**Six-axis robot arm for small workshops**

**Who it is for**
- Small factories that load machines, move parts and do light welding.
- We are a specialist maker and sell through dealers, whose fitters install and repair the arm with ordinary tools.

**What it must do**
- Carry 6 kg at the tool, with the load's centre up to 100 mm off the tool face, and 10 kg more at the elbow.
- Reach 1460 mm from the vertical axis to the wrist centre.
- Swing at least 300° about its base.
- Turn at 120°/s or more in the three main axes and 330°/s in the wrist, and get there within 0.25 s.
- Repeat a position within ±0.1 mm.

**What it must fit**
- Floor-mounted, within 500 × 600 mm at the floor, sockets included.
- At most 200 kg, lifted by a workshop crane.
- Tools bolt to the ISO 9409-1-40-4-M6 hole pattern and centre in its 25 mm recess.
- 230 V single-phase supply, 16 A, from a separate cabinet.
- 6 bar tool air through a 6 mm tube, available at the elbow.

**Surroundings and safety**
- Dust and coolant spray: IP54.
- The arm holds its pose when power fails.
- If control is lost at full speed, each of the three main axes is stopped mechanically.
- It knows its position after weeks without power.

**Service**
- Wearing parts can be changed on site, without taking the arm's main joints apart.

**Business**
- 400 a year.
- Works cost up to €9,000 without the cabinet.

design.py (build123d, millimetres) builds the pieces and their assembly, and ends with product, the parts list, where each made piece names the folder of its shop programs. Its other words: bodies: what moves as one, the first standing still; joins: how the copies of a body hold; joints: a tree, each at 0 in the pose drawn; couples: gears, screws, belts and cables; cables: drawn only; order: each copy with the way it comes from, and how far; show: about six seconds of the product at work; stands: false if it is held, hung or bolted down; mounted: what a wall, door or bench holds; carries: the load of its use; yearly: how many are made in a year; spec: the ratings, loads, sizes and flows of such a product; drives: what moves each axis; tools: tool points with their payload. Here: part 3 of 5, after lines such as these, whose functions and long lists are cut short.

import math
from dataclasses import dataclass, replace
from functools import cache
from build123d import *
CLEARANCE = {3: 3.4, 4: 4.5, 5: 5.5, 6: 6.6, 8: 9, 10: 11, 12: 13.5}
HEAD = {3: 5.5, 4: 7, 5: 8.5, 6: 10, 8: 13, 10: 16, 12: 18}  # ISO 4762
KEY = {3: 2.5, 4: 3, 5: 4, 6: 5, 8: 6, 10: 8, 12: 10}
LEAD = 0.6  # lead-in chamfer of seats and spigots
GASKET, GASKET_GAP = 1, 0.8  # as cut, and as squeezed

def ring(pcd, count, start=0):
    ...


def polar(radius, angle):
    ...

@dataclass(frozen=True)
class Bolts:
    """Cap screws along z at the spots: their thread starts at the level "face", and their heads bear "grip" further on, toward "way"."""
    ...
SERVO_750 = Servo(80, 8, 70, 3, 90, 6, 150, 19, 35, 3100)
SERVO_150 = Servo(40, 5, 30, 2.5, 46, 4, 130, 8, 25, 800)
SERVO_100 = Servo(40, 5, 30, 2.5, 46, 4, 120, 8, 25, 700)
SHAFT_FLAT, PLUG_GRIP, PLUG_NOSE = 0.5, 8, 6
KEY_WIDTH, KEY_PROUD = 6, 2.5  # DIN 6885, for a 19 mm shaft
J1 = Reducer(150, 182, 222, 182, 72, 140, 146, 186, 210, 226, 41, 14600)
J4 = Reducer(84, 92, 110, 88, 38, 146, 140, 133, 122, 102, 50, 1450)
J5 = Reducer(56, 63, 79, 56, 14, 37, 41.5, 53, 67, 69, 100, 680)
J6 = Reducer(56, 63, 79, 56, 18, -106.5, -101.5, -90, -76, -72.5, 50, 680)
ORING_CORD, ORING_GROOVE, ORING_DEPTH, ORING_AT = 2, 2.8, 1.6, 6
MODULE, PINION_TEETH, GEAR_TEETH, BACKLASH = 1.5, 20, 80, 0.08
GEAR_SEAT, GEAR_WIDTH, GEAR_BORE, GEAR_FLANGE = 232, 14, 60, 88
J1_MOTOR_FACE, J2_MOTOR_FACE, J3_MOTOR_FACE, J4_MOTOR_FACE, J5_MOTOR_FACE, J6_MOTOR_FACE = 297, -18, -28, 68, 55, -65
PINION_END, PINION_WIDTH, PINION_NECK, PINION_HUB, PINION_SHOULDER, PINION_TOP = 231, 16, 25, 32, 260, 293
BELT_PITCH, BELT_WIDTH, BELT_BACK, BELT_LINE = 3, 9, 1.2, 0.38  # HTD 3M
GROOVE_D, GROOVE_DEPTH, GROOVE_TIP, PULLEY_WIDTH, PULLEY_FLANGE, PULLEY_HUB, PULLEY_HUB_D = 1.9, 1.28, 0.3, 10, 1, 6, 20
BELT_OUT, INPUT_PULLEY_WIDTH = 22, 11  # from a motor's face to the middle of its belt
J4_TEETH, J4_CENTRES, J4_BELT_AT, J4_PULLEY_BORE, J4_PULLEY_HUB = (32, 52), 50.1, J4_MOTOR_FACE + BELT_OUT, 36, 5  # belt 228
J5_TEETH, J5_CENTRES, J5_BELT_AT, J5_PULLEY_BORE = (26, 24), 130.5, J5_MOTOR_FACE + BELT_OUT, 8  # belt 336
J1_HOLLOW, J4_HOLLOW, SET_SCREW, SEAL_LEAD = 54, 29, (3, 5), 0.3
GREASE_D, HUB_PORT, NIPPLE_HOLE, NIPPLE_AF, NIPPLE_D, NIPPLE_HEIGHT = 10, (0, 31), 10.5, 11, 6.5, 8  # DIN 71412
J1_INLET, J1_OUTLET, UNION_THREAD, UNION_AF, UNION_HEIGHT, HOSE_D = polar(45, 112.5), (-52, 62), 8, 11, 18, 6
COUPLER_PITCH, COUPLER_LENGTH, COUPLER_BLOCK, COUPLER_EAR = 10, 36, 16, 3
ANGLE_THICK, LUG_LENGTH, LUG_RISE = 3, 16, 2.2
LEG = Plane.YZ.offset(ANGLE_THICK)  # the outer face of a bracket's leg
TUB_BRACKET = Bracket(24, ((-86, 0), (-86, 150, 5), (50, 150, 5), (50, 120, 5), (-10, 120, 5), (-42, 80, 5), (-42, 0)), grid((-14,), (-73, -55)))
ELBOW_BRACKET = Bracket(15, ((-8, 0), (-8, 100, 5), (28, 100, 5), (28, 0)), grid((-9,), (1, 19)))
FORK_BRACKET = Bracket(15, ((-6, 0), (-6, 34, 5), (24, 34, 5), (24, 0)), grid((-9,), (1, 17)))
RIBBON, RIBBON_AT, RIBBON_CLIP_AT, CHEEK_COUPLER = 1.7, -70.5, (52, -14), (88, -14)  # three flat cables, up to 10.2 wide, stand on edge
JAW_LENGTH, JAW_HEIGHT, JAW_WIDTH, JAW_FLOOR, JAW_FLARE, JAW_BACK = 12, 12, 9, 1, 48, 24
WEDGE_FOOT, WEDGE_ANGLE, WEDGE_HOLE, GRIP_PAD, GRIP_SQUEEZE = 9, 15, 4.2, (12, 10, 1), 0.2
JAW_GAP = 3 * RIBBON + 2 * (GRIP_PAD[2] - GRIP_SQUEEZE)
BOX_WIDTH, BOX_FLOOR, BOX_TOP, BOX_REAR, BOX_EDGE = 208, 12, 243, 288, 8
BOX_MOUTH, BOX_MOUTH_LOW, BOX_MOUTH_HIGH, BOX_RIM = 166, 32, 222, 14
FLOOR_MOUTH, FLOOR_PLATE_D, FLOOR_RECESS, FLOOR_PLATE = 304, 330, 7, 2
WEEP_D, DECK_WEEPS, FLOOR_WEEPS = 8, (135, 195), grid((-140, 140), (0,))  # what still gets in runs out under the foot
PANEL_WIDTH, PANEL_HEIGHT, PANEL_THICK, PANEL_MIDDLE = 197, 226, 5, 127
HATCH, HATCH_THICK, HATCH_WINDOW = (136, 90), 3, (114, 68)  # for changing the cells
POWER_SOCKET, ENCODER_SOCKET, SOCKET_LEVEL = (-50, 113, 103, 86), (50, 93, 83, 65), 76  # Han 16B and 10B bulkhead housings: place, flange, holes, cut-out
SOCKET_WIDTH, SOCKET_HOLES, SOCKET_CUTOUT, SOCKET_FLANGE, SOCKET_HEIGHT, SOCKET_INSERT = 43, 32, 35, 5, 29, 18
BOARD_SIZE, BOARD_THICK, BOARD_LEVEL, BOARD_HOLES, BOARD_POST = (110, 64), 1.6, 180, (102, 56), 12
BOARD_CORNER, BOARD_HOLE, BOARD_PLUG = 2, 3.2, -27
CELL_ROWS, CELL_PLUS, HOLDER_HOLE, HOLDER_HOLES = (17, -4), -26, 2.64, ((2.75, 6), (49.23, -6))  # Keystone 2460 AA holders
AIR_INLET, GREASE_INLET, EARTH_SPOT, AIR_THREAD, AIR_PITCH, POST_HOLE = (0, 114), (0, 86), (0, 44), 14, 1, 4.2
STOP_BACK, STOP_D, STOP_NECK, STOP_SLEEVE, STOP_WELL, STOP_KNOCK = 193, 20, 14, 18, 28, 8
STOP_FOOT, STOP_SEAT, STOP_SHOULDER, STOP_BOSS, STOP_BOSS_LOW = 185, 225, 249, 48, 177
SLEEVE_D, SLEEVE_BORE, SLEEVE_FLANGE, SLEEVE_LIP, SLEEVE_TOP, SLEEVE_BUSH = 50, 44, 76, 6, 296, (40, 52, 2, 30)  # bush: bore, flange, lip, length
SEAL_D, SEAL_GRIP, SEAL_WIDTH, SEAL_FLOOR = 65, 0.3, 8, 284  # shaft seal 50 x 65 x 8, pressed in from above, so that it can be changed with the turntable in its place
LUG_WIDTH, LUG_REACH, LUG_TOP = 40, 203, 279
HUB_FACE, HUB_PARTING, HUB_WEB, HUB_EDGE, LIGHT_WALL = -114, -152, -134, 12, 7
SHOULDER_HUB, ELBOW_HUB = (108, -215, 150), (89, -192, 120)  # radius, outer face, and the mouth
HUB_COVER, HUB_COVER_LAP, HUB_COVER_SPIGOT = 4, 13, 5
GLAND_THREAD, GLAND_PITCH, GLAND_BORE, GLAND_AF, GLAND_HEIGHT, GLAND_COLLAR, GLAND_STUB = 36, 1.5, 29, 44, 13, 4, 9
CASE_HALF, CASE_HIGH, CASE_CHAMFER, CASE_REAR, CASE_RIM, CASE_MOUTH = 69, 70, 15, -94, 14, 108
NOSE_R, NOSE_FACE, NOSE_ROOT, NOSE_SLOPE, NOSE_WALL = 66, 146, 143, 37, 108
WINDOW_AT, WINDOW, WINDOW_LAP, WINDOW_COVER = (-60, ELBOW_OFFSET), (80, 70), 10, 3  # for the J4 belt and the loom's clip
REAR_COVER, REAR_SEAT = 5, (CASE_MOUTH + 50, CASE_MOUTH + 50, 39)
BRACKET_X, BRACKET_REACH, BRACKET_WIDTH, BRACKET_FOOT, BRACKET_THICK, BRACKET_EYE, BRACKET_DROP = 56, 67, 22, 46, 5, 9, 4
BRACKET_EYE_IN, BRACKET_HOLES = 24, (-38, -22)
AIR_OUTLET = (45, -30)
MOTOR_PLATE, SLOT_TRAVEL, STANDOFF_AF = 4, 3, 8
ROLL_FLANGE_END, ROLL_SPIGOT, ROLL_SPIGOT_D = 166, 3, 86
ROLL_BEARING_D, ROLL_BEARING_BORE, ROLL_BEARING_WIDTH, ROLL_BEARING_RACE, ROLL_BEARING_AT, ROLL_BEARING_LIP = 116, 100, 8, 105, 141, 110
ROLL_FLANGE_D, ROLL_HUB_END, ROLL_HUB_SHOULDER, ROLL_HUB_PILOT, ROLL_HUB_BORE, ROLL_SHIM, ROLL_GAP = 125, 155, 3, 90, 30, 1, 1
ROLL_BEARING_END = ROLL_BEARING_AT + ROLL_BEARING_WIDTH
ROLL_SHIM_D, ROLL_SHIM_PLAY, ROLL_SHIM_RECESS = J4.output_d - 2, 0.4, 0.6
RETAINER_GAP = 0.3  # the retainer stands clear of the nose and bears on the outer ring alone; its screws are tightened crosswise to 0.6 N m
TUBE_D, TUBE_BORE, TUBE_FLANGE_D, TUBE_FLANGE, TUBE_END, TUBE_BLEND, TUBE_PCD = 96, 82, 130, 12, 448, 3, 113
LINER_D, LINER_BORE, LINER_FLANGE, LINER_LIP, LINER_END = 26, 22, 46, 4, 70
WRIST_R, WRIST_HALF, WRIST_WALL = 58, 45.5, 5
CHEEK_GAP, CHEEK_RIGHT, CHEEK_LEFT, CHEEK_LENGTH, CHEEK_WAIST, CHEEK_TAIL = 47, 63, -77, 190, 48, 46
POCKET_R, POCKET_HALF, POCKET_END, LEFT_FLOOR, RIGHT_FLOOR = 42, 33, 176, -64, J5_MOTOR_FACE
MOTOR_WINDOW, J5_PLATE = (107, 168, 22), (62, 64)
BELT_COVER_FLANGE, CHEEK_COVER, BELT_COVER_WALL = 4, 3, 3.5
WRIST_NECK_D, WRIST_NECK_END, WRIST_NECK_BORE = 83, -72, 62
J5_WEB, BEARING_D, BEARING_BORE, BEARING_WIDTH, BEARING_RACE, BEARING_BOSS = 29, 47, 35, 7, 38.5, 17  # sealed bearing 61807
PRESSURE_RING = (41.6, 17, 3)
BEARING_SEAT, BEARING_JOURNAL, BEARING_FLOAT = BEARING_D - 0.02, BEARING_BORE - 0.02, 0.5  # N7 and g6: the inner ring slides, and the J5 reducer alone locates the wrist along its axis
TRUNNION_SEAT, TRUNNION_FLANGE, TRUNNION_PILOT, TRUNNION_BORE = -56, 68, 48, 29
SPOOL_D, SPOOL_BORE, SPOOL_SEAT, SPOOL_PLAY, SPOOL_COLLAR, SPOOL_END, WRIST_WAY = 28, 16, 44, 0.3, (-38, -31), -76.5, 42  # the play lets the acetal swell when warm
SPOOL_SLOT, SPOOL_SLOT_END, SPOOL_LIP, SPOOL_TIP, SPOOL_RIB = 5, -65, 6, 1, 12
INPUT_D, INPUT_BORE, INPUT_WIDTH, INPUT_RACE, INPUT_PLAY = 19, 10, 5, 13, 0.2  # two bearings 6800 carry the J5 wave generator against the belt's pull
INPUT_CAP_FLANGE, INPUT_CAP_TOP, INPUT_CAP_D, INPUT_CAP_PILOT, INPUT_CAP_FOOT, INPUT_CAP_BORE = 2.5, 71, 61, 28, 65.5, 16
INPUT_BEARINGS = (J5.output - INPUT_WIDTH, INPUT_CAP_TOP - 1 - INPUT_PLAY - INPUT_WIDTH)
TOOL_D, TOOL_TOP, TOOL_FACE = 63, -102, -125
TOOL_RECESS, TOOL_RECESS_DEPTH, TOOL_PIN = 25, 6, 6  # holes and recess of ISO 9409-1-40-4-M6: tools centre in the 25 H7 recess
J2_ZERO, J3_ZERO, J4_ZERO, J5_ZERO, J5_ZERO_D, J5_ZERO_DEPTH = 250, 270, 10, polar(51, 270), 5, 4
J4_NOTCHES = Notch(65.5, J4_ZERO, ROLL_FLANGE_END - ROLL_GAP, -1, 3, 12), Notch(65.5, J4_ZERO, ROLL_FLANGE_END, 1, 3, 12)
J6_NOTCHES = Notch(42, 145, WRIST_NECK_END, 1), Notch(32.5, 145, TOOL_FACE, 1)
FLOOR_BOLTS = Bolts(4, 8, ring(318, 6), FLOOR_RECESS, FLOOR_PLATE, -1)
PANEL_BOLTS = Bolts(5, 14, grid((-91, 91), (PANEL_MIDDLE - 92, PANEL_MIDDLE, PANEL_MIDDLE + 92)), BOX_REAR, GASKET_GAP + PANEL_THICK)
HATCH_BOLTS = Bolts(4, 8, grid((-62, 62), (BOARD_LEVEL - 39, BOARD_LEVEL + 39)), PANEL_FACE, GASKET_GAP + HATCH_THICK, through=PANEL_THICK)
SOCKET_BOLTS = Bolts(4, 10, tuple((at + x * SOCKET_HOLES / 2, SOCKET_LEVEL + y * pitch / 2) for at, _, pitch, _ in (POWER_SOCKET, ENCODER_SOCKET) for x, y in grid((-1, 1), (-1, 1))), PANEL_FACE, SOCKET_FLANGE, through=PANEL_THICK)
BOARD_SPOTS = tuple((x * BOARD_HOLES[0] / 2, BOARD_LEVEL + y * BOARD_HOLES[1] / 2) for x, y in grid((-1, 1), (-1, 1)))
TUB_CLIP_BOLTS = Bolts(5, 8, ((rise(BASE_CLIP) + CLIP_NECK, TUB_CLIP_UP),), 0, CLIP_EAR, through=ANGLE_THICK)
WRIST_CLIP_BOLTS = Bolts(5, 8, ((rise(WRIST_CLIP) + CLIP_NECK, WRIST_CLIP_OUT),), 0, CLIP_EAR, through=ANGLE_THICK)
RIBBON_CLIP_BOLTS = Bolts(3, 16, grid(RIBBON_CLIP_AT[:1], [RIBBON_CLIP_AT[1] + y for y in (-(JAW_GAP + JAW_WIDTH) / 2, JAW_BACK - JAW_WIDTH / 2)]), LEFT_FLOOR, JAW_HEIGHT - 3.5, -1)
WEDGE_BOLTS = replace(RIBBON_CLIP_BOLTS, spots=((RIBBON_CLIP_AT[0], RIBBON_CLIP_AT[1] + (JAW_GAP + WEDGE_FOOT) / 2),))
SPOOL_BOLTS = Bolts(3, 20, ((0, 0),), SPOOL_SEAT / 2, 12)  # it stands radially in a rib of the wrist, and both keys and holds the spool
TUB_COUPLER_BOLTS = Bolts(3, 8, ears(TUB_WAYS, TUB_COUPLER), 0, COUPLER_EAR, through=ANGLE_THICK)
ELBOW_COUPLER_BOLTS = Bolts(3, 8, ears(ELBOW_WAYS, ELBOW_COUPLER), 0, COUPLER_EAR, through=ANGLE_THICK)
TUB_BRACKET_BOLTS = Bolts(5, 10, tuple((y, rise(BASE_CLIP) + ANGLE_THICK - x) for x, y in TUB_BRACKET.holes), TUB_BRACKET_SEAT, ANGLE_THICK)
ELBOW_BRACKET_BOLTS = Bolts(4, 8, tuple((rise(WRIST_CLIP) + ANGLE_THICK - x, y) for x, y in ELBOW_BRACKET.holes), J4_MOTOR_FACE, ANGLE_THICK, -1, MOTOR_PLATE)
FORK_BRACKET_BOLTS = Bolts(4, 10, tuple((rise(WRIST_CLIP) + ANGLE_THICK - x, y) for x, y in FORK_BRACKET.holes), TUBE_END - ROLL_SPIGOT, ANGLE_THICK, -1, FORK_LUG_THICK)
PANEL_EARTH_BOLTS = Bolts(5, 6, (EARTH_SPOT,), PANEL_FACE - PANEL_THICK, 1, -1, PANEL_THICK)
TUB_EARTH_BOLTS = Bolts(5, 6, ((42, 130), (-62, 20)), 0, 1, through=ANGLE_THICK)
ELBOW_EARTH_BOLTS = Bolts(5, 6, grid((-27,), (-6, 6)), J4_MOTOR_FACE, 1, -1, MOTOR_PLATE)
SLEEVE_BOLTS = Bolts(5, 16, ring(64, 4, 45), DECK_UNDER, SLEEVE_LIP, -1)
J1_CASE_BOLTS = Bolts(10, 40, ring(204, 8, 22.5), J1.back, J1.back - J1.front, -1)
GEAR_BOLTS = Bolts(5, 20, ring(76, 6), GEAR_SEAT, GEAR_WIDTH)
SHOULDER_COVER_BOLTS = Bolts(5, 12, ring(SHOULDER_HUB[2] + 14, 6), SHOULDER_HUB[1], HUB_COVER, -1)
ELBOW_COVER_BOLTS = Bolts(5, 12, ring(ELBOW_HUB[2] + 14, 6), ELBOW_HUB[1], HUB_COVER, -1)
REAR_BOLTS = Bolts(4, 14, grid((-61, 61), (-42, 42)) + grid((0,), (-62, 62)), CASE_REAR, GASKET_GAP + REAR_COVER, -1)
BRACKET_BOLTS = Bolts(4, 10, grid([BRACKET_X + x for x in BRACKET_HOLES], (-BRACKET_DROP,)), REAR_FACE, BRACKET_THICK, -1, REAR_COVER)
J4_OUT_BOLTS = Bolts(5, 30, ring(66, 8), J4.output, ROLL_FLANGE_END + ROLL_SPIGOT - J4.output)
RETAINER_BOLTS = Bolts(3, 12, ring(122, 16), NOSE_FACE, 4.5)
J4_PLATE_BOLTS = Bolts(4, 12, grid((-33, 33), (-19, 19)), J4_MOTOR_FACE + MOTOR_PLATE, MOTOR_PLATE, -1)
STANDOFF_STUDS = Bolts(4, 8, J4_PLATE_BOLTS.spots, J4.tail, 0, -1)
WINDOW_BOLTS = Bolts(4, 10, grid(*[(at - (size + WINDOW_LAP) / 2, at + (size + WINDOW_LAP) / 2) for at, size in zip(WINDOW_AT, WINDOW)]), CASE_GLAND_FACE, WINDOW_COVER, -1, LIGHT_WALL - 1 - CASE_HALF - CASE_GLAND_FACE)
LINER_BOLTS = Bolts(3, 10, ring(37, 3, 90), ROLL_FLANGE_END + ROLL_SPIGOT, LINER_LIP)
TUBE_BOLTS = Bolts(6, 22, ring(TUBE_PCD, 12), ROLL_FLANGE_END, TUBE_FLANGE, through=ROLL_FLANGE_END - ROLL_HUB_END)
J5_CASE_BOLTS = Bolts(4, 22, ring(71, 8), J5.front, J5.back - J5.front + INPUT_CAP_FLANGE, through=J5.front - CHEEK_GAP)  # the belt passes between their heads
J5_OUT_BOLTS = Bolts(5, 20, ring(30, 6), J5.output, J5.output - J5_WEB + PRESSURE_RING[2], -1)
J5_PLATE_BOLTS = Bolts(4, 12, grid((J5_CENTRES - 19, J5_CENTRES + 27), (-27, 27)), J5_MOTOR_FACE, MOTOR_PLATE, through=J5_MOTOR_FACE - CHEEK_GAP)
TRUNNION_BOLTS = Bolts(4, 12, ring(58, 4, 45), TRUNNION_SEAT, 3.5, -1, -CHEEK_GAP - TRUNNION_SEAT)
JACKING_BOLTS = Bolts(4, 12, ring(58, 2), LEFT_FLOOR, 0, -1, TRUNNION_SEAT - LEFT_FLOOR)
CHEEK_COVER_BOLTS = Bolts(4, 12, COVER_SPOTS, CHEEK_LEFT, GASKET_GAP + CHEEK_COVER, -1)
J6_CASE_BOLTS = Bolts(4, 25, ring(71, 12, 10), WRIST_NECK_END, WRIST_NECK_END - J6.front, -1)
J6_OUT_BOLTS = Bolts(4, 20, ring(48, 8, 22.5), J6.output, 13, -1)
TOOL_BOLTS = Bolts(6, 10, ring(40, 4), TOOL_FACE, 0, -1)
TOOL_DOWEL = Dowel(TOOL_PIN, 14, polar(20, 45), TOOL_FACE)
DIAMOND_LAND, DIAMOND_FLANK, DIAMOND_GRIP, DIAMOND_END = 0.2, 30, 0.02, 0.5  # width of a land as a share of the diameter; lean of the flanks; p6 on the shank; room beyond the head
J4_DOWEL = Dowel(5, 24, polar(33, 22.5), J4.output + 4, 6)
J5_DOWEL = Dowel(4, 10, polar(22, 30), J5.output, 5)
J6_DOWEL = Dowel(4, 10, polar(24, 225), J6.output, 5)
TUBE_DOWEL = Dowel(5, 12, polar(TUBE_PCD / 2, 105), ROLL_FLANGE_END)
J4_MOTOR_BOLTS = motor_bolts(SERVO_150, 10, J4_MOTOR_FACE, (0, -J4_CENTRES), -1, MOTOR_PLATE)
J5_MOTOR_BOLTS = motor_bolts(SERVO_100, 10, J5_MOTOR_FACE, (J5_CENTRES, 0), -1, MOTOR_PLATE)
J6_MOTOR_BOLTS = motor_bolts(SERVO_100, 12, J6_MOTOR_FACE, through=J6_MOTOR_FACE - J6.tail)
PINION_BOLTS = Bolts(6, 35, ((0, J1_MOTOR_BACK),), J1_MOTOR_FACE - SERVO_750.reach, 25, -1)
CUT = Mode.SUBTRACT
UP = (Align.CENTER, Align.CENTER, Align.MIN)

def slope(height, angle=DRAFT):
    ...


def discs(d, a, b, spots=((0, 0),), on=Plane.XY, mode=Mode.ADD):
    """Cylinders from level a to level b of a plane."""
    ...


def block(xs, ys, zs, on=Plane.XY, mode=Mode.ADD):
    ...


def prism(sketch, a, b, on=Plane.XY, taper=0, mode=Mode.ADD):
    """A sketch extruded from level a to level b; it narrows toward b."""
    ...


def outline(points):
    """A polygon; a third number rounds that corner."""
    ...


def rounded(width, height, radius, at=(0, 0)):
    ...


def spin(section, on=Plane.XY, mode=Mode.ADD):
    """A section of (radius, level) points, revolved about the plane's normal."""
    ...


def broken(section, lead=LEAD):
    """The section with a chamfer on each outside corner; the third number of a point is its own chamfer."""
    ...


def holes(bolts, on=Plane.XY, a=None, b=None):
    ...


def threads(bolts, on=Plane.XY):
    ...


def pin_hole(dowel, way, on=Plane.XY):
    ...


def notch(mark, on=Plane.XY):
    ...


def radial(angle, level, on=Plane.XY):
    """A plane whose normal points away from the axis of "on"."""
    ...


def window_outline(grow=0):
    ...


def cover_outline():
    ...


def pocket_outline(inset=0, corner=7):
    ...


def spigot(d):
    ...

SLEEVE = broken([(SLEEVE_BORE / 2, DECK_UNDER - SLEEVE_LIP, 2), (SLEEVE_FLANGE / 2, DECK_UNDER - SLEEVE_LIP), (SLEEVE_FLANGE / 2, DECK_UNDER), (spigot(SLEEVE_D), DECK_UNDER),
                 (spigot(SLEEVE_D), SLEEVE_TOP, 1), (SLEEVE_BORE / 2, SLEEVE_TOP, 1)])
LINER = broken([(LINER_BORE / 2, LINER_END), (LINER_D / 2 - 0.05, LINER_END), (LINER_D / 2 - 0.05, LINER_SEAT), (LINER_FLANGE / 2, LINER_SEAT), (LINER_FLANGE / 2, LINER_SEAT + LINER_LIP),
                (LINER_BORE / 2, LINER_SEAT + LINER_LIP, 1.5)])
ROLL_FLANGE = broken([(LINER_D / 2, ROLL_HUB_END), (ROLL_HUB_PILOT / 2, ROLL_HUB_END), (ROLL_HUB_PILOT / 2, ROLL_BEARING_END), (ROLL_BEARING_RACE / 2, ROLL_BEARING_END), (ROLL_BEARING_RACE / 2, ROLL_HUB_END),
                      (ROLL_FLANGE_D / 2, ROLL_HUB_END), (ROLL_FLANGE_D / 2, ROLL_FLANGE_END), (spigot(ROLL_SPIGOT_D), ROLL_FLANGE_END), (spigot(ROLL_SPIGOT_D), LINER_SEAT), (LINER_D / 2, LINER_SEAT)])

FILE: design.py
ROLL_HUB_FOOT, ROLL_HUB_FLOOR, ROLL_JOURNAL = ROLL_BEARING_AT - ROLL_HUB_SHOULDER, J4.output + ROLL_SHIM, ROLL_BEARING_BORE / 2 + 0.005
ROLL_HUB_FACE = ROLL_HUB_END - ROLL_SHIM
ROLL_HUB_RIM, ROLL_SHIM_SEAT = ROLL_HUB_FACE + ROLL_SHIM_RECESS, (ROLL_SHIM_D + ROLL_SHIM_PLAY) / 2
ROLL_HUB = broken([(ROLL_HUB_BORE / 2, ROLL_HUB_FLOOR), (J4.output_d / 2, ROLL_HUB_FLOOR), (J4.output_d / 2, J4.nose + ROLL_GAP), (J4.nose_d / 2 + ROLL_GAP, J4.nose + ROLL_GAP), (J4.nose_d / 2 + ROLL_GAP, ROLL_HUB_FOOT),
                   (ROLL_BEARING_RACE / 2, ROLL_HUB_FOOT), (ROLL_BEARING_RACE / 2, ROLL_BEARING_AT), (ROLL_JOURNAL, ROLL_BEARING_AT), (ROLL_JOURNAL, ROLL_BEARING_END - 0.5), (spigot(ROLL_HUB_PILOT), ROLL_BEARING_END - 0.5),
                   (spigot(ROLL_HUB_PILOT), ROLL_HUB_RIM), (ROLL_SHIM_SEAT, ROLL_HUB_RIM, 0.2), (ROLL_SHIM_SEAT, ROLL_HUB_FACE), (ROLL_HUB_BORE / 2, ROLL_HUB_FACE)], 0.5)
RETAINER_FOOT, RETAINER_LIP, RETAINER_END = NOSE_FACE + RETAINER_GAP, ROLL_HUB_END - ROLL_GAP, ROLL_FLANGE_END - ROLL_GAP
RETAINER = broken([(ROLL_BEARING_D / 2, RETAINER_FOOT), (TUBE_FLANGE_D / 2, RETAINER_FOOT), (TUBE_FLANGE_D / 2, RETAINER_END), ((ROLL_FLANGE_D + ROLL_GAP) / 2, RETAINER_END), ((ROLL_FLANGE_D + ROLL_GAP) / 2, RETAINER_LIP),
                   (ROLL_BEARING_LIP / 2, RETAINER_LIP), (ROLL_BEARING_LIP / 2, ROLL_BEARING_END), (ROLL_BEARING_D / 2, ROLL_BEARING_END)], 0.3)
TRUNNION = broken([(TRUNNION_BORE / 2, LEFT_FLOOR), (TRUNNION_FLANGE / 2, LEFT_FLOOR), (TRUNNION_FLANGE / 2, TRUNNION_SEAT), (spigot(TRUNNION_PILOT), TRUNNION_SEAT),
                   (spigot(TRUNNION_PILOT), -CHEEK_GAP), (BEARING_RACE / 2, -CHEEK_GAP), (BEARING_RACE / 2, -WRIST_HALF - BEARING_FLOAT, 0), (BEARING_JOURNAL / 2, -WRIST_HALF - BEARING_FLOAT),
                   (BEARING_JOURNAL / 2, BEARING_WIDTH - WRIST_HALF), (TRUNNION_BORE / 2, BEARING_WIDTH - WRIST_HALF)])
SPOOL = broken([(SPOOL_BORE / 2, SPOOL_END), (SPOOL_D / 2, SPOOL_END), (SPOOL_D / 2, SPOOL_COLLAR[0]), *[((SPOOL_SEAT - SPOOL_PLAY) / 2, level) for level in SPOOL_COLLAR], (SPOOL_BORE / 2, SPOOL_COLLAR[1], 2)])
INPUT_CAP = broken([(INPUT_D / 2, INPUT_CAP_FOOT), (spigot(INPUT_CAP_PILOT), INPUT_CAP_FOOT), (spigot(INPUT_CAP_PILOT), J5.tail + 0.2), (J5.tail_d / 2 + 0.2, J5.tail + 0.2), (J5.tail_d / 2 + 0.2, J5.back),
                    (J5.flange_d / 2, J5.back), (J5.flange_d / 2, J5_CASE_BOLTS.head), (INPUT_CAP_D / 2, J5_CASE_BOLTS.head), (INPUT_CAP_D / 2, INPUT_CAP_TOP), (INPUT_CAP_BORE / 2, INPUT_CAP_TOP, 0),
                    (INPUT_CAP_BORE / 2, INPUT_CAP_TOP - 1, 0), (INPUT_D / 2, INPUT_CAP_TOP - 1)], 0.3)
STOP_PIN = broken([(0, STOP_FOOT), (spigot(STOP_D), STOP_FOOT), (spigot(STOP_D), STOP_SHOULDER), (STOP_NECK / 2, STOP_SHOULDER), (STOP_NECK / 2, LUG_TOP), (0, LUG_TOP)])
J6_FLANGE = broken([(SERVO_100.pilot / 2, J6.tail), (J6.tail_d / 2, J6.tail), (J6.tail_d / 2, J6.back), (WRIST_NECK_D / 2, J6.back), (WRIST_NECK_D / 2, WRIST_NECK_END),
                    (spigot(WRIST_NECK_BORE), WRIST_NECK_END), (spigot(WRIST_NECK_BORE), J6_MOTOR_FACE), (SERVO_100.pilot / 2, J6_MOTOR_FACE)], 0.5)
TOOL_FLANGE = broken([(0, TOOL_FACE + TOOL_RECESS_DEPTH), (TOOL_RECESS / 2, TOOL_FACE + TOOL_RECESS_DEPTH), (TOOL_RECESS / 2, TOOL_FACE), (TOOL_D / 2, TOOL_FACE), (TOOL_D / 2, TOOL_TOP),
                      (J6.output_d / 2, TOOL_TOP), (J6.output_d / 2, J6.output), (0, J6.output)])
CENTRE_GEAR = broken([(GEAR_BORE / 2, 0), (MODULE * (GEAR_TEETH / 2 + 1), 0), (MODULE * (GEAR_TEETH / 2 + 1), GEAR_WIDTH), (GEAR_BORE / 2, GEAR_WIDTH)])
PINION = broken([(HEAD[6] / 2 + 0.5, PINION_END), (MODULE * (PINION_TEETH / 2 + 1), PINION_END), (MODULE * (PINION_TEETH / 2 + 1), PINION_END + PINION_WIDTH, 0), (PINION_NECK / 2, PINION_END + PINION_WIDTH),
                 (PINION_NECK / 2, PINION_SHOULDER), (PINION_HUB / 2, PINION_SHOULDER, 0), (PINION_HUB / 2, PINION_TOP), (SERVO_750.shaft / 2, PINION_TOP), (SERVO_750.shaft / 2, PINION_BOLTS.face),
                 (CLEARANCE[6] / 2, PINION_BOLTS.face, 0), (CLEARANCE[6] / 2, PINION_BOLTS.head, 0), (HEAD[6] / 2 + 0.5, PINION_BOLTS.head)])
KEYWAY_TO, KEYWAY_END = SERVO_750.shaft / 2 + KEY_PROUD + 0.3, PINION_BOLTS.face + 3
CHIP_HOLE, CHIP_PLANE = 7, Plane((0, 0, KEYWAY_END + 1.5), z_dir=(1, 0, 0))  # the keyway runs out into it


def hub_cover_section(hub):
    mouth, core = hub[2], (GLAND_THREAD - GLAND_PITCH) / 2
    return broken([(core, -HUB_COVER, 0), (mouth / 2 + HUB_COVER_LAP, -HUB_COVER, 2), (mouth / 2 + HUB_COVER_LAP, 0), (mouth / 2 - 0.1, 0), (mouth / 2 - 0.1, HUB_COVER_SPIGOT), (core, HUB_COVER_SPIGOT, 0)])


def turned(section, drilled=(), tapped=()):
    with BuildPart() as part:
        spin(section)
        for bolts in drilled:
            holes(bolts)
        for bolts in tapped:
            threads(bolts)
    return part.part


def make_j1_sleeve():
    return turned(SLEEVE, [SLEEVE_BOLTS])


def make_j4_liner():
    return turned(LINER, [LINER_BOLTS])


def make_trunnion():
    with BuildPart() as part:
        add(turned(TRUNNION, [TRUNNION_BOLTS], [JACKING_BOLTS]))
        discs(HEAD[TRUNNION_BOLTS.d] + 0.5, TRUNNION_BOLTS.head, LEFT_FLOOR, TRUNNION_BOLTS.spots, mode=CUT)
    return part.part


def spool_hub():
    """The hub where the ribbons pass it: their slot curls round a lip that runs smoothly into the rim."""
    lip = (SPOOL_D / 2 - SPOOL_LIP, 0)
    with BuildSketch() as slot, Locations(lip):
        Circle(SPOOL_LIP + SPOOL_SLOT)
        Circle(SPOOL_LIP, mode=CUT)
        Rectangle(SPOOL_D, SPOOL_D, align=(Align.CENTER, Align.MIN), mode=CUT)
    with BuildSketch() as hub:
        Circle(SPOOL_D / 2)
        Circle(SPOOL_BORE / 2, mode=CUT)
        add(slot.sketch, mode=CUT)
        fillet([v for v in hub.vertices() if v.Y < -1], SPOOL_TIP)
    return hub.sketch


def make_cable_spool():
    """It turns with the wrist, and its slot grips the inner end of the ribbons' coil."""
    with BuildPart() as part:
        spin(SPOOL)
        prism(pierced(circle(SPOOL_SEAT), spool_hub()), SPOOL_END, SPOOL_SLOT_END, mode=CUT)
        threads(SPOOL_BOLTS, radial(0, sum(SPOOL_COLLAR) / 2))
    return part.part


AT_JAWS = Pos(*RIBBON_CLIP_AT, LEFT_FLOOR)
ALONG_JAWS = Plane(AT_JAWS * Location(Plane.YZ))


def wedge_section():
    face, back = JAW_GAP / 2, JAW_GAP / 2 + WEDGE_FOOT
    return outline([(face, -JAW_FLOOR), (back, -JAW_FLOOR), (back + slope(JAW_HEIGHT - JAW_FLOOR, WEDGE_ANGLE), -JAW_HEIGHT), (face, -JAW_HEIGHT)])


def sunk(bolts, d):
    """Holes through the ribbons' clip, with the screws' heads sunk."""
    discs(d, bolts.face, bolts.head, bolts.spots, mode=CUT)
    discs(d + HEAD[bolts.d] - bolts.d, bolts.head, LEFT_FLOOR - JAW_HEIGHT, bolts.spots, mode=CUT)


def make_fork_clip():
    """The flared jaw, and across the ribbons' way the slope that the wedge slides down."""
    half, face, back = JAW_LENGTH / 2, -JAW_GAP / 2, -JAW_GAP / 2 - JAW_WIDTH
    bend = -half - slope(SPOOL_D / 2, JAW_FLARE / 2)
    with BuildPart() as part:
        prism(outline([(half, face), (half, JAW_BACK, 1), (-half, JAW_BACK, 1), (-half, face)]), 0, -JAW_HEIGHT, Plane(AT_JAWS))
        block((-half, half), (face, -face), (-JAW_FLOOR, -JAW_HEIGHT), Plane(AT_JAWS), CUT)
        prism(wedge_section(), -half, half, ALONG_JAWS, mode=CUT)
        prism(outline([(half, back, 1), (half, face), (bend, face, SPOOL_D / 2), (bend - slope(JAW_WIDTH, 90 - JAW_FLARE), back, 1)]), 0, -JAW_HEIGHT, Plane(AT_JAWS))
        sunk(RIBBON_CLIP_BOLTS, CLEARANCE[RIBBON_CLIP_BOLTS.d])
        discs(CLEARANCE[WEDGE_BOLTS.d], LEFT_FLOOR, LEFT_FLOOR - JAW_FLOOR, WEDGE_BOLTS.spots, mode=CUT)
    return part.part


def make_clip_wedge():
    with BuildPart() as part:
        prism(wedge_section(), -JAW_LENGTH / 2, JAW_LENGTH / 2, ALONG_JAWS)
        sunk(WEDGE_BOLTS, WEDGE_HOLE)
    return part.part


def make_j5_bearing_cap():
    with BuildPart() as part:
        spin(INPUT_CAP)
        holes(J5_CASE_BOLTS)
    return part.part


def make_j1_stop_pin():
    return turned(STOP_PIN)


def make_roll_flange():
    with BuildPart() as part:
        add(turned(ROLL_FLANGE, [J4_OUT_BOLTS], [TUBE_BOLTS, LINER_BOLTS]))
        pin_hole(TUBE_DOWEL, -1)
        pin_hole(J4_DOWEL, 1)
    return part.part


def make_j4_hub():
    """It carries the second bearing's inner ring, which the roll flange clamps."""
    with BuildPart() as part:
        add(turned(ROLL_HUB, [J4_OUT_BOLTS]))
        discs(J4_DOWEL.d, ROLL_HUB_FLOOR, ROLL_HUB_FACE, (J4_DOWEL.spot,), mode=CUT)
    return part.part


def make_j4_bearing_retainer():
    """It clamps the outer ring, and shrouds the roll flange."""
    with BuildPart() as part:
        add(turned(RETAINER, [RETAINER_BOLTS]))
        discs(HEAD[RETAINER_BOLTS.d] + 0.5, RETAINER_BOLTS.head, RETAINER_END, RETAINER_BOLTS.spots, mode=CUT)
        notch(J4_NOTCHES[0])
    return part.part


def make_j6_motor_flange():
    return turned(J6_FLANGE, [J6_CASE_BOLTS], [J6_MOTOR_BOLTS])


def make_tool_flange():
    with BuildPart() as part:
        add(turned(TOOL_FLANGE, [J6_OUT_BOLTS], [TOOL_BOLTS]))
        discs(HEAD[4] + 0.5, J6_OUT_BOLTS.head, TOOL_FACE, J6_OUT_BOLTS.spots, mode=CUT)
        pin_hole(TOOL_DOWEL, 1)
        discs(J6_DOWEL.d, TOOL_FACE, J6.output, (J6_DOWEL.spot,), mode=CUT)
        notch(J6_NOTCHES[1])
    return part.part


def hub_cover(hub, bolts):
    with BuildPart() as part:
        spin(hub_cover_section(hub))
        discs(GLAND_THREAD, -HUB_COVER, HUB_COVER_SPIGOT, mode=CUT)
        holes(bolts, a=0, b=-HUB_COVER)
        discs(NIPPLE_HOLE, -HUB_COVER, HUB_COVER_SPIGOT, (HUB_PORT,), mode=CUT)
    return part.part


def make_shoulder_hub_cover():
    return hub_cover(SHOULDER_HUB, SHOULDER_COVER_BOLTS)


def make_elbow_hub_cover():
    return hub_cover(ELBOW_HUB, ELBOW_COVER_BOLTS)


def tooth_gaps(teeth):
    """The gaps of a 20 degree involute gear that has a tooth on +x."""
    pitch_r, pressure = MODULE * teeth / 2, math.radians(20)
    base_r, root_r, involute = pitch_r * math.cos(pressure), pitch_r - 1.25 * MODULE, lambda a: math.tan(a) - a
    half = lambda r: math.degrees((math.pi * MODULE / 2 + BACKLASH) / (2 * pitch_r) - involute(pressure) + involute(math.acos(min(base_r / r, 1))))
    start = max(base_r, root_r)
    radii = [start + (pitch_r + 1.2 * MODULE - start) * k / 4 for k in range(5)]
    with BuildSketch() as gap:
        with BuildLine():
            for side in (-1, 1):
                Spline([polar(r, side * half(r)) for r in radii])
                if start > root_r:
                    Line(polar(root_r, side * half(start)), polar(start, side * half(start)))
            Line(polar(root_r, -half(start)), polar(root_r, half(start)))
            Line(polar(radii[-1], -half(radii[-1])), polar(radii[-1], half(radii[-1])))
        make_face()
    return Sketch([gap.face().moved(Rot(Z=360 * (k + 0.5) / teeth)) for k in range(teeth)])


def make_centre_gear():
    with BuildPart() as part:
        spin(CENTRE_GEAR)
        prism(tooth_gaps(GEAR_TEETH), 0, GEAR_WIDTH, mode=CUT)
        holes(GEAR_BOLTS, a=0, b=GEAR_WIDTH)
    return part.part


def make_pinion():
    with BuildPart() as part:
        spin(PINION)
        prism(tooth_gaps(PINION_TEETH), PINION_END, PINION_END + PINION_WIDTH, mode=CUT)
        block((0, KEYWAY_TO), (-KEY_WIDTH / 2, KEY_WIDTH / 2), (KEYWAY_END, PINION_TOP), mode=CUT)
        discs(CHIP_HOLE, 0, PINION_HUB / 2, on=CHIP_PLANE, mode=CUT)
    return part.part


# Flat pieces

def pierced(sketch, *cuts):
    """A blank less round holes, given as (diameter, spots), and less other sketches."""
    with BuildSketch() as blank:
        add(sketch)
        for cut in cuts:
            if isinstance(cut, tuple):
                with Locations(*cut[1]):
                    Circle(cut[0] / 2, mode=CUT)
            else:
                add(cut, mode=CUT)
    return blank.sketch


def bolt_holes(bolts):
    return CLEARANCE[bolts.d], bolts.spots


def slots(bolts, angle):
    with BuildSketch() as sketch, Locations(*bolts.spots):
        SlotCenterToCenter(SLOT_TRAVEL, CLEARANCE[bolts.d], rotation=angle)
    return sketch.sketch


def circle(d):
    with BuildSketch() as sketch:
        Circle(d / 2)
    return sketch.sketch


def plate(blank, thickness, *drilled):
    """A flat piece on z = 0, with the holes that are drilled or tapped after cutting: (diameter, spots)."""
    with BuildPart() as part:
        prism(blank, 0, thickness)
        for d, spots in drilled:
            discs(d, 0, thickness, spots, mode=CUT)
    return part.part


def floor_plate_blank():
    return pierced(circle(FLOOR_PLATE_D), bolt_holes(FLOOR_BOLTS), (WEEP_D, FLOOR_WEEPS))


def panel_outline():
    return pierced(rounded(PANEL_WIDTH, PANEL_HEIGHT, BOX_EDGE, (0, PANEL_MIDDLE)), bolt_holes(PANEL_BOLTS))


def hatch_window():
    return rounded(*HATCH_WINDOW, 3, (0, BOARD_LEVEL))


def panel_blank():
    return pierced(panel_outline(), hatch_window(), *[rounded(SOCKET_CUTOUT, cutout, 1.5, (at, SOCKET_LEVEL)) for at, _, _, cutout in (POWER_SOCKET, ENCODER_SOCKET)])


def hatch_blank():
    return pierced(rounded(*HATCH, 6, (0, BOARD_LEVEL)), bolt_holes(HATCH_BOLTS))


def hatch_gasket_blank():
    return pierced(hatch_blank(), hatch_window())


def panel_gasket_blank():
    return pierced(panel_outline(), rounded(BOX_MOUTH, BOX_MOUTH_HIGH - BOX_MOUTH_LOW, BOX_EDGE, (0, PANEL_MIDDLE)))


def rear_cover_blank():
    x, y, corner = CASE_HALF - 1, CASE_HIGH - 1.5, CASE_CHAMFER
    right = [(x - corner, -y, 6), (x, corner - y, 6), (x, y - corner, 6), (x - corner, y, 6)]
    return outline(right + [(-a, -b, r) for a, b, r in right])


def rear_gasket_blank():
    return pierced(rear_cover_blank(), bolt_holes(REAR_BOLTS), rounded(CASE_MOUTH, CASE_MOUTH, 14))


def cheek_cover_blank():
    return pierced(cover_outline(), bolt_holes(CHEEK_COVER_BOLTS), (J5_ZERO_D + 0.5, (J5_ZERO,)))


def cheek_gasket_blank():
    return pierced(cheek_cover_blank(), pocket_outline())


def window_cover_blank():
    return pierced(window_outline(WINDOW_LAP), bolt_holes(WINDOW_BOLTS))


def j4_plate_blank():
    low = -J4_CENTRES - 24
    right = [(24, low, 5), (24, -42, 5), (42, -28, 5), (42, 29, 5)]
    return pierced(outline(right + [(-x, y, r) for x, y, r in right[::-1]]), (LINER_D + 6, ((0, 0),)), (SERVO_150.pilot + 0.4, ((0, -J4_CENTRES),)), slots(J4_PLATE_BOLTS, 90))


def j5_plate_blank():
    return pierced(rounded(*J5_PLATE, 5, (J5_CENTRES + 3, 0)), (SERVO_100.pilot + 0.4, ((J5_CENTRES, 0),)), slots(J5_PLATE_BOLTS, 0))


def j4_shim_blank():
    return pierced(circle(ROLL_SHIM_D), (J4.input_d + 2, ((0, 0),)), (CLEARANCE[J4_OUT_BOLTS.d], J4_OUT_BOLTS.spots), (CLEARANCE[J4_DOWEL.head], (J4_DOWEL.spot,)))


def pressure_ring_blank():
    return pierced(circle(PRESSURE_RING[0]), (PRESSURE_RING[1], ((0, 0),)), bolt_holes(J5_OUT_BOLTS))


def make_j4_shim():
    return plate(j4_shim_blank(), ROLL_SHIM)


def make_j5_pressure_ring():
    return plate(pressure_ring_blank(), PRESSURE_RING[2])


def make_floor_plate():
    return plate(floor_plate_blank(), FLOOR_PLATE)

PANEL_TAPS = (SOCKET_BOLTS, HATCH_BOLTS, PANEL_EARTH_BOLTS)


def make_connector_panel():
    return plate(panel_blank(), PANEL_THICK, *[(bolts.d, bolts.spots) for bolts in PANEL_TAPS], (AIR_THREAD, (AIR_INLET, GREASE_INLET)))


def make_cell_hatch():
    return plate(hatch_blank(), HATCH_THICK, (POST_HOLE, BOARD_SPOTS))


def make_hatch_gasket():
    return plate(hatch_gasket_blank(), GASKET)


def make_panel_gasket():
    return plate(panel_gasket_blank(), GASKET)


def make_elbow_rear_cover():
    return plate(rear_cover_blank(), REAR_COVER, bolt_holes(REAR_BOLTS), (BRACKET_BOLTS.d, BRACKET_BOLTS.spots), (AIR_THREAD, (AIR_OUTLET,)))


def make_elbow_gasket():
    return plate(rear_gasket_blank(), GASKET)


def make_cheek_cover():
    return plate(cheek_cover_blank(), CHEEK_COVER)


def make_cheek_gasket():
    return plate(cheek_gasket_blank(), GASKET)


def make_elbow_side_cover():
    return plate(window_cover_blank(), WINDOW_COVER)


J4_PLATE_TAPS = (J4_MOTOR_BOLTS, ELBOW_BRACKET_BOLTS, ELBOW_EARTH_BOLTS)


def make_j4_motor_plate():
    return plate(j4_plate_blank(), MOTOR_PLATE, *[(bolts.d, bolts.spots) for bolts in J4_PLATE_TAPS])


def make_j5_motor_plate():
    return plate(j5_plate_blank(), MOTOR_PLATE, (J5_MOTOR_BOLTS.d, J5_MOTOR_BOLTS.spots))


def make_hose_bracket():
    """Its foot lies on z = 0 and ends at x = 0, where the leg with the eye for the tool's hose stands up."""
    t = BRACKET_THICK
    with BuildPart() as part:
        profile = [(-BRACKET_FOOT, 0), (t, 0, 2 * t), (t, BRACKET_REACH), (0, BRACKET_REACH), (0, t, t), (-BRACKET_FOOT, t)]
        prism(outline(profile), -BRACKET_WIDTH / 2, BRACKET_WIDTH / 2, Plane.XZ)
        discs(BRACKET_EYE, 0, t, ((0, BRACKET_REACH - BRACKET_EYE_IN),), Plane.YZ, CUT)
        discs(CLEARANCE[BRACKET_BOLTS.d], 0, t, [(x, 0) for x in BRACKET_HOLES], mode=CUT)
    return part.part


BRACKETS = {"Tub bracket": (TUB_BRACKET, TUB_BRACKET_BOLTS, (TUB_CLIP_BOLTS, TUB_COUPLER_BOLTS, TUB_EARTH_BOLTS)),
            "Elbow bracket": (ELBOW_BRACKET, ELBOW_BRACKET_BOLTS, (WRIST_CLIP_BOLTS, ELBOW_COUPLER_BOLTS)), "Fork bracket": (FORK_BRACKET, FORK_BRACKET_BOLTS, (WRIST_CLIP_BOLTS,))}


def angle_bracket(bracket, foot_bolts, taps):
    """It holds a loom's clip on the axis of a joint."""
    t, (a, _), *corners, (b, _) = ANGLE_THICK, *bracket.leg
    with BuildPart() as part:
        prism(outline([(-bracket.foot, 0), (t, 0, 2 * t), (t, 3 * t), (0, 3 * t), (0, t, t), (-bracket.foot, t)]), -a, -b, Plane.XZ)
        prism(outline([(a, 3 * t), *corners, (b, 3 * t)]), 0, -t, LEG)
        discs(CLEARANCE[foot_bolts.d], 0, t, bracket.holes, mode=CUT)
        for bolts in taps:
            threads(bolts, LEG)
    return part.part


def make_tub_bracket():
    return angle_bracket(*BRACKETS["Tub bracket"])


def make_elbow_bracket():
    return angle_bracket(*BRACKETS["Elbow bracket"])


def make_fork_bracket():
    return angle_bracket(*BRACKETS["Fork bracket"])


def make_backup_board():
    return plate(pierced(rounded(*BOARD_SIZE, BOARD_CORNER), (BOARD_HOLE, [(x, y - BOARD_LEVEL) for x, y in BOARD_SPOTS]),
                         (HOLDER_HOLE, [(CELL_PLUS + x, row + y) for row in CELL_ROWS for x, y in HOLDER_HOLES])), BOARD_THICK)


# Bought parts, to their catalogue sizes

@cache
def make_screw(d, length):
    with BuildPart() as part:
        tip = min(0.12 * d, 0.6)
        spin([(0, -length), (d / 2 - tip, -length), (d / 2, tip - length), (d / 2, 0), (HEAD[d] / 2, 0), (HEAD[d] / 2, 0.9 * d), (HEAD[d] / 2 - 0.1 * d, d), (0, d)])
        with BuildSketch(Plane.XY.offset(d)):
            RegularPolygon(KEY[d] / 2, 6, major_radius=False)
        extrude(amount=-0.55 * d, mode=CUT)
    return part.part


@cache
def make_set_screw(d, length):
    with BuildPart() as part:
        tip = min(0.12 * d, 0.6)
        spin([(0, -length), (d / 2 - tip, -length), (d / 2, tip - length), (d / 2, 0), (0, 0)])
        with BuildSketch():
            RegularPolygon(d / 4, 6, major_radius=False)
        extrude(amount=-0.52 * d, mode=CUT)
    return part.part


def make_dowel(dowel):
    return turned(broken([(0, 0), (dowel.d / 2, 0), (dowel.d / 2, dowel.length), (0, dowel.length)], 0.1 * dowel.d))


def make_diamond_pin(dowel, reach=0):
    """A round shank, and a larger head (half the pin long, if no reach is given) that is relieved to two lands on y."""
    r, crown, lead, neck = (dowel.d + DIAMOND_GRIP) / 2, spigot(dowel.head), 0.1 * dowel.d, dowel.length - (reach or dowel.length / 2)
    land = DIAMOND_LAND * dowel.head / 2
    waist, tip = land + slope(crown, DIAMOND_FLANK), crown + slope(land, 90 - DIAMOND_FLANK)
    with BuildPart() as part:
        spin([(0, neck), (crown, neck), (crown, dowel.length - lead), (crown - lead, dowel.length), (0, dowel.length)])
        prism(outline([(waist, 0), (0, tip), (-waist, 0), (0, -tip)]), neck, dowel.length, mode=Mode.INTERSECT)
        spin([(0, 0), (r - lead, 0), (r, lead), (r, neck), (0, neck)])
    return part.part


def tube(outer, inner, length):
    return turned([(inner / 2, 0), (outer / 2, 0), (outer / 2, length), (inner / 2, length)])


def socket_of(servo, side):
    """The mouth of a motor's power (side 1) or encoder (side -1) socket, z inward. The small motors' sockets face the tail, where a finger reaches them."""
    small = servo.flange < 60
    return Pos(side * 0.15 * servo.flange, 0.6 * servo.flange, (0.82 if small else 0.78) * servo.length) * Rot(Y=180 * small)


def plug_nose(servo, side, tight=0):
    """The power plug is the higher and has a cut corner, the encoder plug is the wider and tapers: neither enters the other's socket."""
    x, y = (share * servo.flange + tight for share in ((0.085, 0.07) if side > 0 else (0.1, 0.045)))
    return outline([(-x, -y), (x, -y), (x, y / 2), (x - y / 2, y), (-x, y)] if side > 0 else [(-x, -y), (x, -y), (x - y / 2, y), (y / 2 - x, y)])


@cache
def make_motor_plug(servo, side):
    with BuildPart() as part:
        prism(rounded(0.24 * servo.flange, 0.18 * servo.flange, 1), -PLUG_GRIP, 0)
        prism(plug_nose(servo, side, 0.02), 0, PLUG_NOSE)
    return part.part


def servo_outline(servo, inset):
    half, corner = servo.flange / 2 - inset, (servo.pcd - HEAD[servo.screw] - 1) / math.sqrt(2) - servo.flange / 2
    quarter = [(half, -corner), (half, corner), (corner, half), (-corner, half)]
    return outline(quarter + [(-x, -y) for x, y in quarter])


@cache
def make_motor(servo):
    """Flange, stator, brake and encoder housings and two sockets; the flange's face lies on z = 0, the body above it."""
    f, length = servo.flange, servo.length
    with BuildPart() as part:
        prism(rounded(f, f, f / 10), 0, servo.plate)
        discs(2 * spigot(servo.pilot), -servo.spigot, 0)
        for start, end, inset in ((0, 0.55, 0), (0.55, 0.57, 1), (0.57, 0.8, 0), (0.8, 1, f / 20)):
            prism(servo_outline(servo, inset), start * length, end * length)
        for side in (-1, 1):
            mouth = Plane(socket_of(servo, side))
            block((-0.125 * f, 0.125 * f), (-0.2 * f, 0.1 * f), (0, 0.18 * length), mouth)
            prism(plug_nose(servo, side), 0, PLUG_NOSE, mouth, mode=CUT)
        spin(rotor_section(servo, 0.05), mode=CUT)
        discs(CLEARANCE[servo.screw], 0, servo.plate, ring(servo.pcd, 4, 45), mode=CUT)
    return part.part


def rotor_section(servo, gap):
    """Shaft, magnet rotor, brake disc and encoder disc."""
    r, f, length, points = servo.shaft / 2 + gap, servo.flange, servo.length, []
    for start, end, radius in ((0.15, 0.5, 0.24), (0.65, 0.68, 0.33), (0.88, 0.9, 0.27)):
        a, b = start * length - gap, end * length + gap
        points += [(r, a), (radius * f + 6 * gap, a), (radius * f + 6 * gap, b), (r, b)]
    return [(0, -servo.reach), (r - LEAD, -servo.reach), (r, LEAD - servo.reach), *points, (r, 0.93 * length + gap), (0, 0.93 * length + gap)]


def end_bolts(servo):
    """The tapped centre hole in a motor's shaft."""
    return Bolts(6, 12, ((0, 0),), -servo.reach, 0, -1) if servo.shaft > 10 else Bolts(3, 6, ((0, 0),), -servo.reach, 0, -1)


@cache
def make_rotor(servo):
    """The motor's turning part, with the key or the flat on its shaft toward +x."""
    r = servo.shaft / 2
    with BuildPart() as part:
        spin(rotor_section(servo, 0))
        if servo.shaft > 10:
            prism(rounded(servo.reach - 10, KEY_WIDTH, KEY_WIDTH / 2 - 0.1, (-servo.reach / 2 - 1, 0)).moved(Rot(Z=90)), r - 3, r + KEY_PROUD, Plane.YZ)
        else:
            block((r - SHAFT_FLAT, r), (-r, r), (-servo.reach, -5), mode=CUT)
        threads(end_bolts(servo))
    return part.part


def output_section(unit, gap):
    """The reducer's output, with the collar that runs in the case's main bearing; with a gap, the room for it."""
    way, r = math.copysign(1, unit.tail - unit.output), spigot(unit.output_d) + gap
    collar, end = unit.front + way * (1 - gap), unit.back - way * (2 - gap)
    return [(0, unit.output), (r - LEAD, unit.output), (r, unit.output + way * LEAD), (r, collar), (r + 2, collar), (r + 2, end), (0, end)]


def oring_level(unit):
    return unit.back + math.copysign(ORING_AT, unit.tail - unit.back)


def make_reducer_case(unit, bolts, tapped=(), sealed=False):
    way, tail = math.copysign(LEAD, unit.tail - unit.output), spigot(unit.tail_d)
    with BuildPart() as part:
        spin([(0, unit.nose), (spigot(unit.nose_d) - LEAD, unit.nose), (spigot(unit.nose_d), unit.nose + way), (spigot(unit.nose_d), unit.front), (unit.flange_d / 2, unit.front),
              (unit.flange_d / 2, unit.back), (tail, unit.back), (tail, unit.tail - way), (tail - LEAD, unit.tail), (0, unit.tail)])
        spin(output_section(unit, 0.05), mode=CUT)
        discs(unit.input_d + 0.1, unit.nose, unit.tail, mode=CUT)
        holes(bolts, a=unit.front, b=unit.back)
        for more in tapped:
            threads(more)
        if sealed:
            floor, a, b = unit.tail_d / 2 - ORING_DEPTH, oring_level(unit) - ORING_GROOVE / 2, oring_level(unit) + ORING_GROOVE / 2
            spin([(floor, a), (tail, a), (tail, b), (floor, b)], mode=CUT)
    return part.part


def make_reducer_output(unit, bolts, dowel=None):
    with BuildPart() as part:
        spin(output_section(unit, 0))
        discs(unit.input_d + 0.1, unit.output, unit.tail, mode=CUT)
        threads(bolts)
        if dowel:
            discs(dowel.head, dowel.face, dowel.face + math.copysign(dowel.length / 2 + DIAMOND_END, unit.tail - unit.output), (dowel.spot,), mode=CUT)
    return part.part


def make_j1_input():
    with BuildPart() as part:
        spin([(J1_HOLLOW / 2, J1.nose), (J1.input_d / 2, J1.nose), (J1.input_d / 2, J1.tail - 8), (GEAR_FLANGE / 2, J1.tail - 8), (GEAR_FLANGE / 2, GEAR_SEAT), (spigot(GEAR_BORE), GEAR_SEAT),
              (spigot(GEAR_BORE), GEAR_SEAT + 6), (J1_HOLLOW / 2, GEAR_SEAT + 6)])
        threads(GEAR_BOLTS)
    return part.part


def make_j1_case():
    with BuildPart() as part:
        add(make_reducer_case(J1, J1_CASE_BOLTS, sealed=True))
        discs(GEAR_FLANGE + 0.1, J1.tail - 8.05, J1.tail, mode=CUT)
    return part.part


def make_motor_input(unit, servo, face, bolts):
    """A reducer's input gear or wave generator, bored for the motor's shaft and held on its end by a screw."""
    r, mouth = servo.shaft / 2, face - 6
    with BuildPart() as part:
        discs(unit.input_d, bolts.head, mouth)
        discs(servo.shaft, bolts.face, mouth, mode=CUT)
        if servo.shaft > 10:
            block((0, KEYWAY_TO), (-KEY_WIDTH / 2, KEY_WIDTH / 2), (bolts.face, mouth), mode=CUT)
        else:
            block((r - SHAFT_FLAT, r), (-r, r), (bolts.face, mouth))
        holes(bolts)
    return part.part


def belt_input(section, unit, bore, belt_at):
    """A wave generator on its shaft, which has a shoulder and a flat for the pulley."""
    with BuildPart() as part:
        spin(section)
        block((bore / 2 - SHAFT_FLAT, bore / 2), (-bore, bore), [belt_at + level for level in pulley_ends(unit)], mode=CUT)
    return part.part


def pulley_ends(unit):
    return -INPUT_PULLEY_WIDTH / 2, INPUT_PULLEY_WIDTH / 2 + J4_PULLEY_HUB * (unit is J4)


def make_j4_input():
    end, shoulder = (J4_BELT_AT + level for level in pulley_ends(J4))
    bore, body, step = J4_HOLLOW / 2, J4.input_d / 2, J4_PULLEY_BORE / 2
    return belt_input([(bore, J4.nose), (body, J4.nose), (body, shoulder), (step, shoulder), (step, end), (bore, end)], J4, J4_PULLEY_BORE, J4_BELT_AT)


def make_j5_input():
    shoulder, end = (J5_BELT_AT + level for level in pulley_ends(J5))
    (inner, outer), journal, body, step = INPUT_BEARINGS, INPUT_BORE / 2 + 0.005, J5.input_d / 2, J5_PULLEY_BORE / 2
    section = [(0, inner), (journal, inner), (journal, J5.output), (body, J5.output), (body, outer), (journal, outer), (journal, shoulder), (step, shoulder), (step, end), (0, end)]
    return belt_input(section, J5, J5_PULLEY_BORE, J5_BELT_AT)


def open_tailed(piece):
    """A part of the J5 reducer, with the opening in its tail in which the bearing cap is centred."""
    with BuildPart() as part:
        add(piece)
        discs(INPUT_CAP_PILOT, INPUT_BEARINGS[1] - 1, J5.tail, mode=CUT)
    return part.part


def make_j5_case():
    return open_tailed(make_reducer_case(J5, J5_CASE_BOLTS))


def make_j5_output():
    return open_tailed(make_reducer_output(J5, J5_OUT_BOLTS, J5_DOWEL))


def pulley_r(teeth):
    return teeth * BELT_PITCH / (2 * math.pi) - BELT_LINE


def pulley_teeth(teeth):
    """HTD 3M: round grooves with rounded tips."""
    with BuildSketch() as sketch:
        Circle(pulley_r(teeth))
        with PolarLocations(pulley_r(teeth) - GROOVE_DEPTH + GROOVE_D / 2, teeth):
            Circle(GROOVE_D / 2, mode=CUT)
        fillet([v for v in sketch.vertices() if math.hypot(v.X, v.Y) > pulley_r(teeth) - 0.01], GROOVE_TIP)
    return sketch.sketch


def set_planes(level):
    """A pulley has two set screws, the first on the shaft's flat."""
    return [Plane((0, 0, level), z_dir=way) for way in ((1, 0, 0), (0, 1, 0))]


MOTOR_SET, J4_SET = PULLEY_WIDTH / 2 + PULLEY_FLANGE + PULLEY_HUB / 2, (INPUT_PULLEY_WIDTH + J4_PULLEY_HUB) / 2


def make_motor_pulley(teeth, servo):
    """Its two flanges guide the belt, whose middle lies on z = 0; its bore stops on the shaft's end."""
    half, cheek = PULLEY_WIDTH / 2, PULLEY_WIDTH / 2 + PULLEY_FLANGE
    with BuildPart() as part:
        prism(pulley_teeth(teeth), -half, half)
        for side in (-1, 1):
            discs(2 * round(pulley_r(teeth) + 2), side * half, side * cheek)
        discs(PULLEY_HUB_D, cheek, cheek + PULLEY_HUB)
        discs(servo.shaft, BELT_OUT - servo.reach, cheek + PULLEY_HUB, mode=CUT)
        discs(servo.shaft / 2, -cheek, 0, mode=CUT)
        for plane in set_planes(MOTOR_SET):
            discs(SET_SCREW[0], 0, PULLEY_HUB_D / 2, on=plane, mode=CUT)
    return part.part


def make_input_pulley(teeth, bore, unit, set_level):
    low, high = pulley_ends(unit)
    with BuildPart() as part:
        prism(pulley_teeth(teeth), low, -low)
        if high > -low:
            discs(2 * round(pulley_r(teeth) + 2), -low, high)
        discs(bore, low, high, mode=CUT)
        for plane in set_planes(set_level):
            discs(SET_SCREW[0], 0, 2 * pulley_r(teeth), on=plane, mode=CUT)
    return part.part


def make_oring(bore, cord):
    with BuildPart() as part:
        Torus((bore + cord) / 2, cord / 2)
    return part.part


def belt_outline(teeth, motor, grow):
    far, (small, large) = math.hypot(*motor), (pulley_r(z) + grow for z in teeth)
    heading, wrap = math.degrees(math.atan2(motor[1], motor[0])), math.degrees(math.acos((large - small) / far))
    on_small = lambda a: tuple(p + q for p, q in zip(motor, polar(small, heading + a)))
    on_large = lambda a: polar(large, heading + a)
    with BuildSketch() as sketch:
        with BuildLine():
            ThreePointArc(on_large(wrap), on_large(180), on_large(-wrap))
            Line(on_large(-wrap), on_small(-wrap))
            ThreePointArc(on_small(-wrap), on_small(0), on_small(wrap))
            Line(on_small(wrap), on_large(wrap))
        make_face()
    return sketch.sketch


def make_belt(teeth, motor):
    return plate(pierced(belt_outline(teeth, motor, BELT_BACK), belt_outline(teeth, motor, 0.02)), BELT_WIDTH)


def make_bearing_outer_ring(d, inner_ring, width, face=1.5):
    """With its balls or rollers, and its seals."""
    race, outer, land = inner_ring / 2 + 0.05, d / 2, d / 2 - face
    return turned([(race, 0.3), (land, 0.3), (land, 0), (outer, 0), (outer, width), (land, width), (land, width - 0.3), (race, width - 0.3)])


def make_shaft_seal():
    lip, case = spigot(SLEEVE_D), (SEAL_D + SEAL_GRIP) / 2
    return turned([(lip, 1), (lip + 1.5, 0), (lip + 3, 1), (lip + 3, SEAL_WIDTH - 2), (case - 2, SEAL_WIDTH - 2), (case - 2, 0), (case, 0), (case, SEAL_WIDTH), (lip + 1.5, SEAL_WIDTH), (lip + 1.5, 4), (lip, 2)])


def make_sleeve_bush():
    """Its flange stands on z = 0, and its mouth is rounded for the leads."""
    (bore, flange, lip, length), r = SLEEVE_BUSH, SLEEVE_BORE / 2 + 0.02
    return turned([(bore / 2, lip - length, 0.8), (r, lip - length), (r, 0), (flange / 2, 0), (flange / 2, lip), (bore / 2, lip, 3)])


def hexagon(across_flats):
    with BuildSketch() as sketch:
        RegularPolygon(across_flats / 2, 6, major_radius=False)
    return sketch.sketch


def make_standoff():
    length = J4.tail - J4_PLATE_BOLTS.face
    with BuildPart() as part:
        prism(hexagon(STANDOFF_AF), 0, -length)
        discs(STANDOFF_STUDS.d, 0, STANDOFF_STUDS.length)
        discs(J4_PLATE_BOLTS.d, -length, J4_PLATE_BOLTS.depth - length, mode=CUT)
    return part.part


def make_buffer(buffer):
    r, stud, length = buffer.d / 2, buffer.stud.d / 2, buffer.stud.length
    return turned([(0, -length), (stud, -length), (stud, 0), (r, 0), (r, buffer.height, 6), (0, buffer.height)])


def make_grip_pad():
    with BuildPart() as part:
        Box(*GRIP_PAD, align=UP)
    return part.part


def nipple_reach(hub):
    return HUB_WEB - hub[1] + HUB_COVER + 1


def make_nipple(hub):
    """A grease nipple on an extension, which reaches from a hub's web out through its cover."""
    reach, r = nipple_reach(hub), NIPPLE_D / 2
    foot, tip = reach + 5, reach + 5 + NIPPLE_HEIGHT
    with BuildPart() as part:
        discs(GREASE_D, -GREASE_D, reach)
        prism(hexagon(NIPPLE_AF), reach, foot)
        spin([(0, foot), (r - 1, foot), (r - 1, tip - 5), (r, tip - 3), (r - 1, tip), (0, tip)])
        discs(GREASE_D / 2, -GREASE_D, reach, mode=CUT)
        discs(2, reach, tip, mode=CUT)
    return part.part


def make_hose_union():
    with BuildPart() as part:
        prism(hexagon(UNION_AF), 0, 5)
        discs(UNION_AF - 1, 5, UNION_HEIGHT)
        discs(UNION_THREAD, -UNION_THREAD, 0)
        discs(HOSE_D - 2, -UNION_THREAD, 5, mode=CUT)
        discs(HOSE_D, 5, UNION_HEIGHT, mode=CUT)
    return part.part


def way_of(ways, column, row, end):
    """Where a lead enters a coupler's plug."""
    return end * COUPLER_LENGTH / 2, ((ways[0] - 1) / 2 - column) * COUPLER_PITCH, (row + 0.5) * COUPLER_PITCH + 1
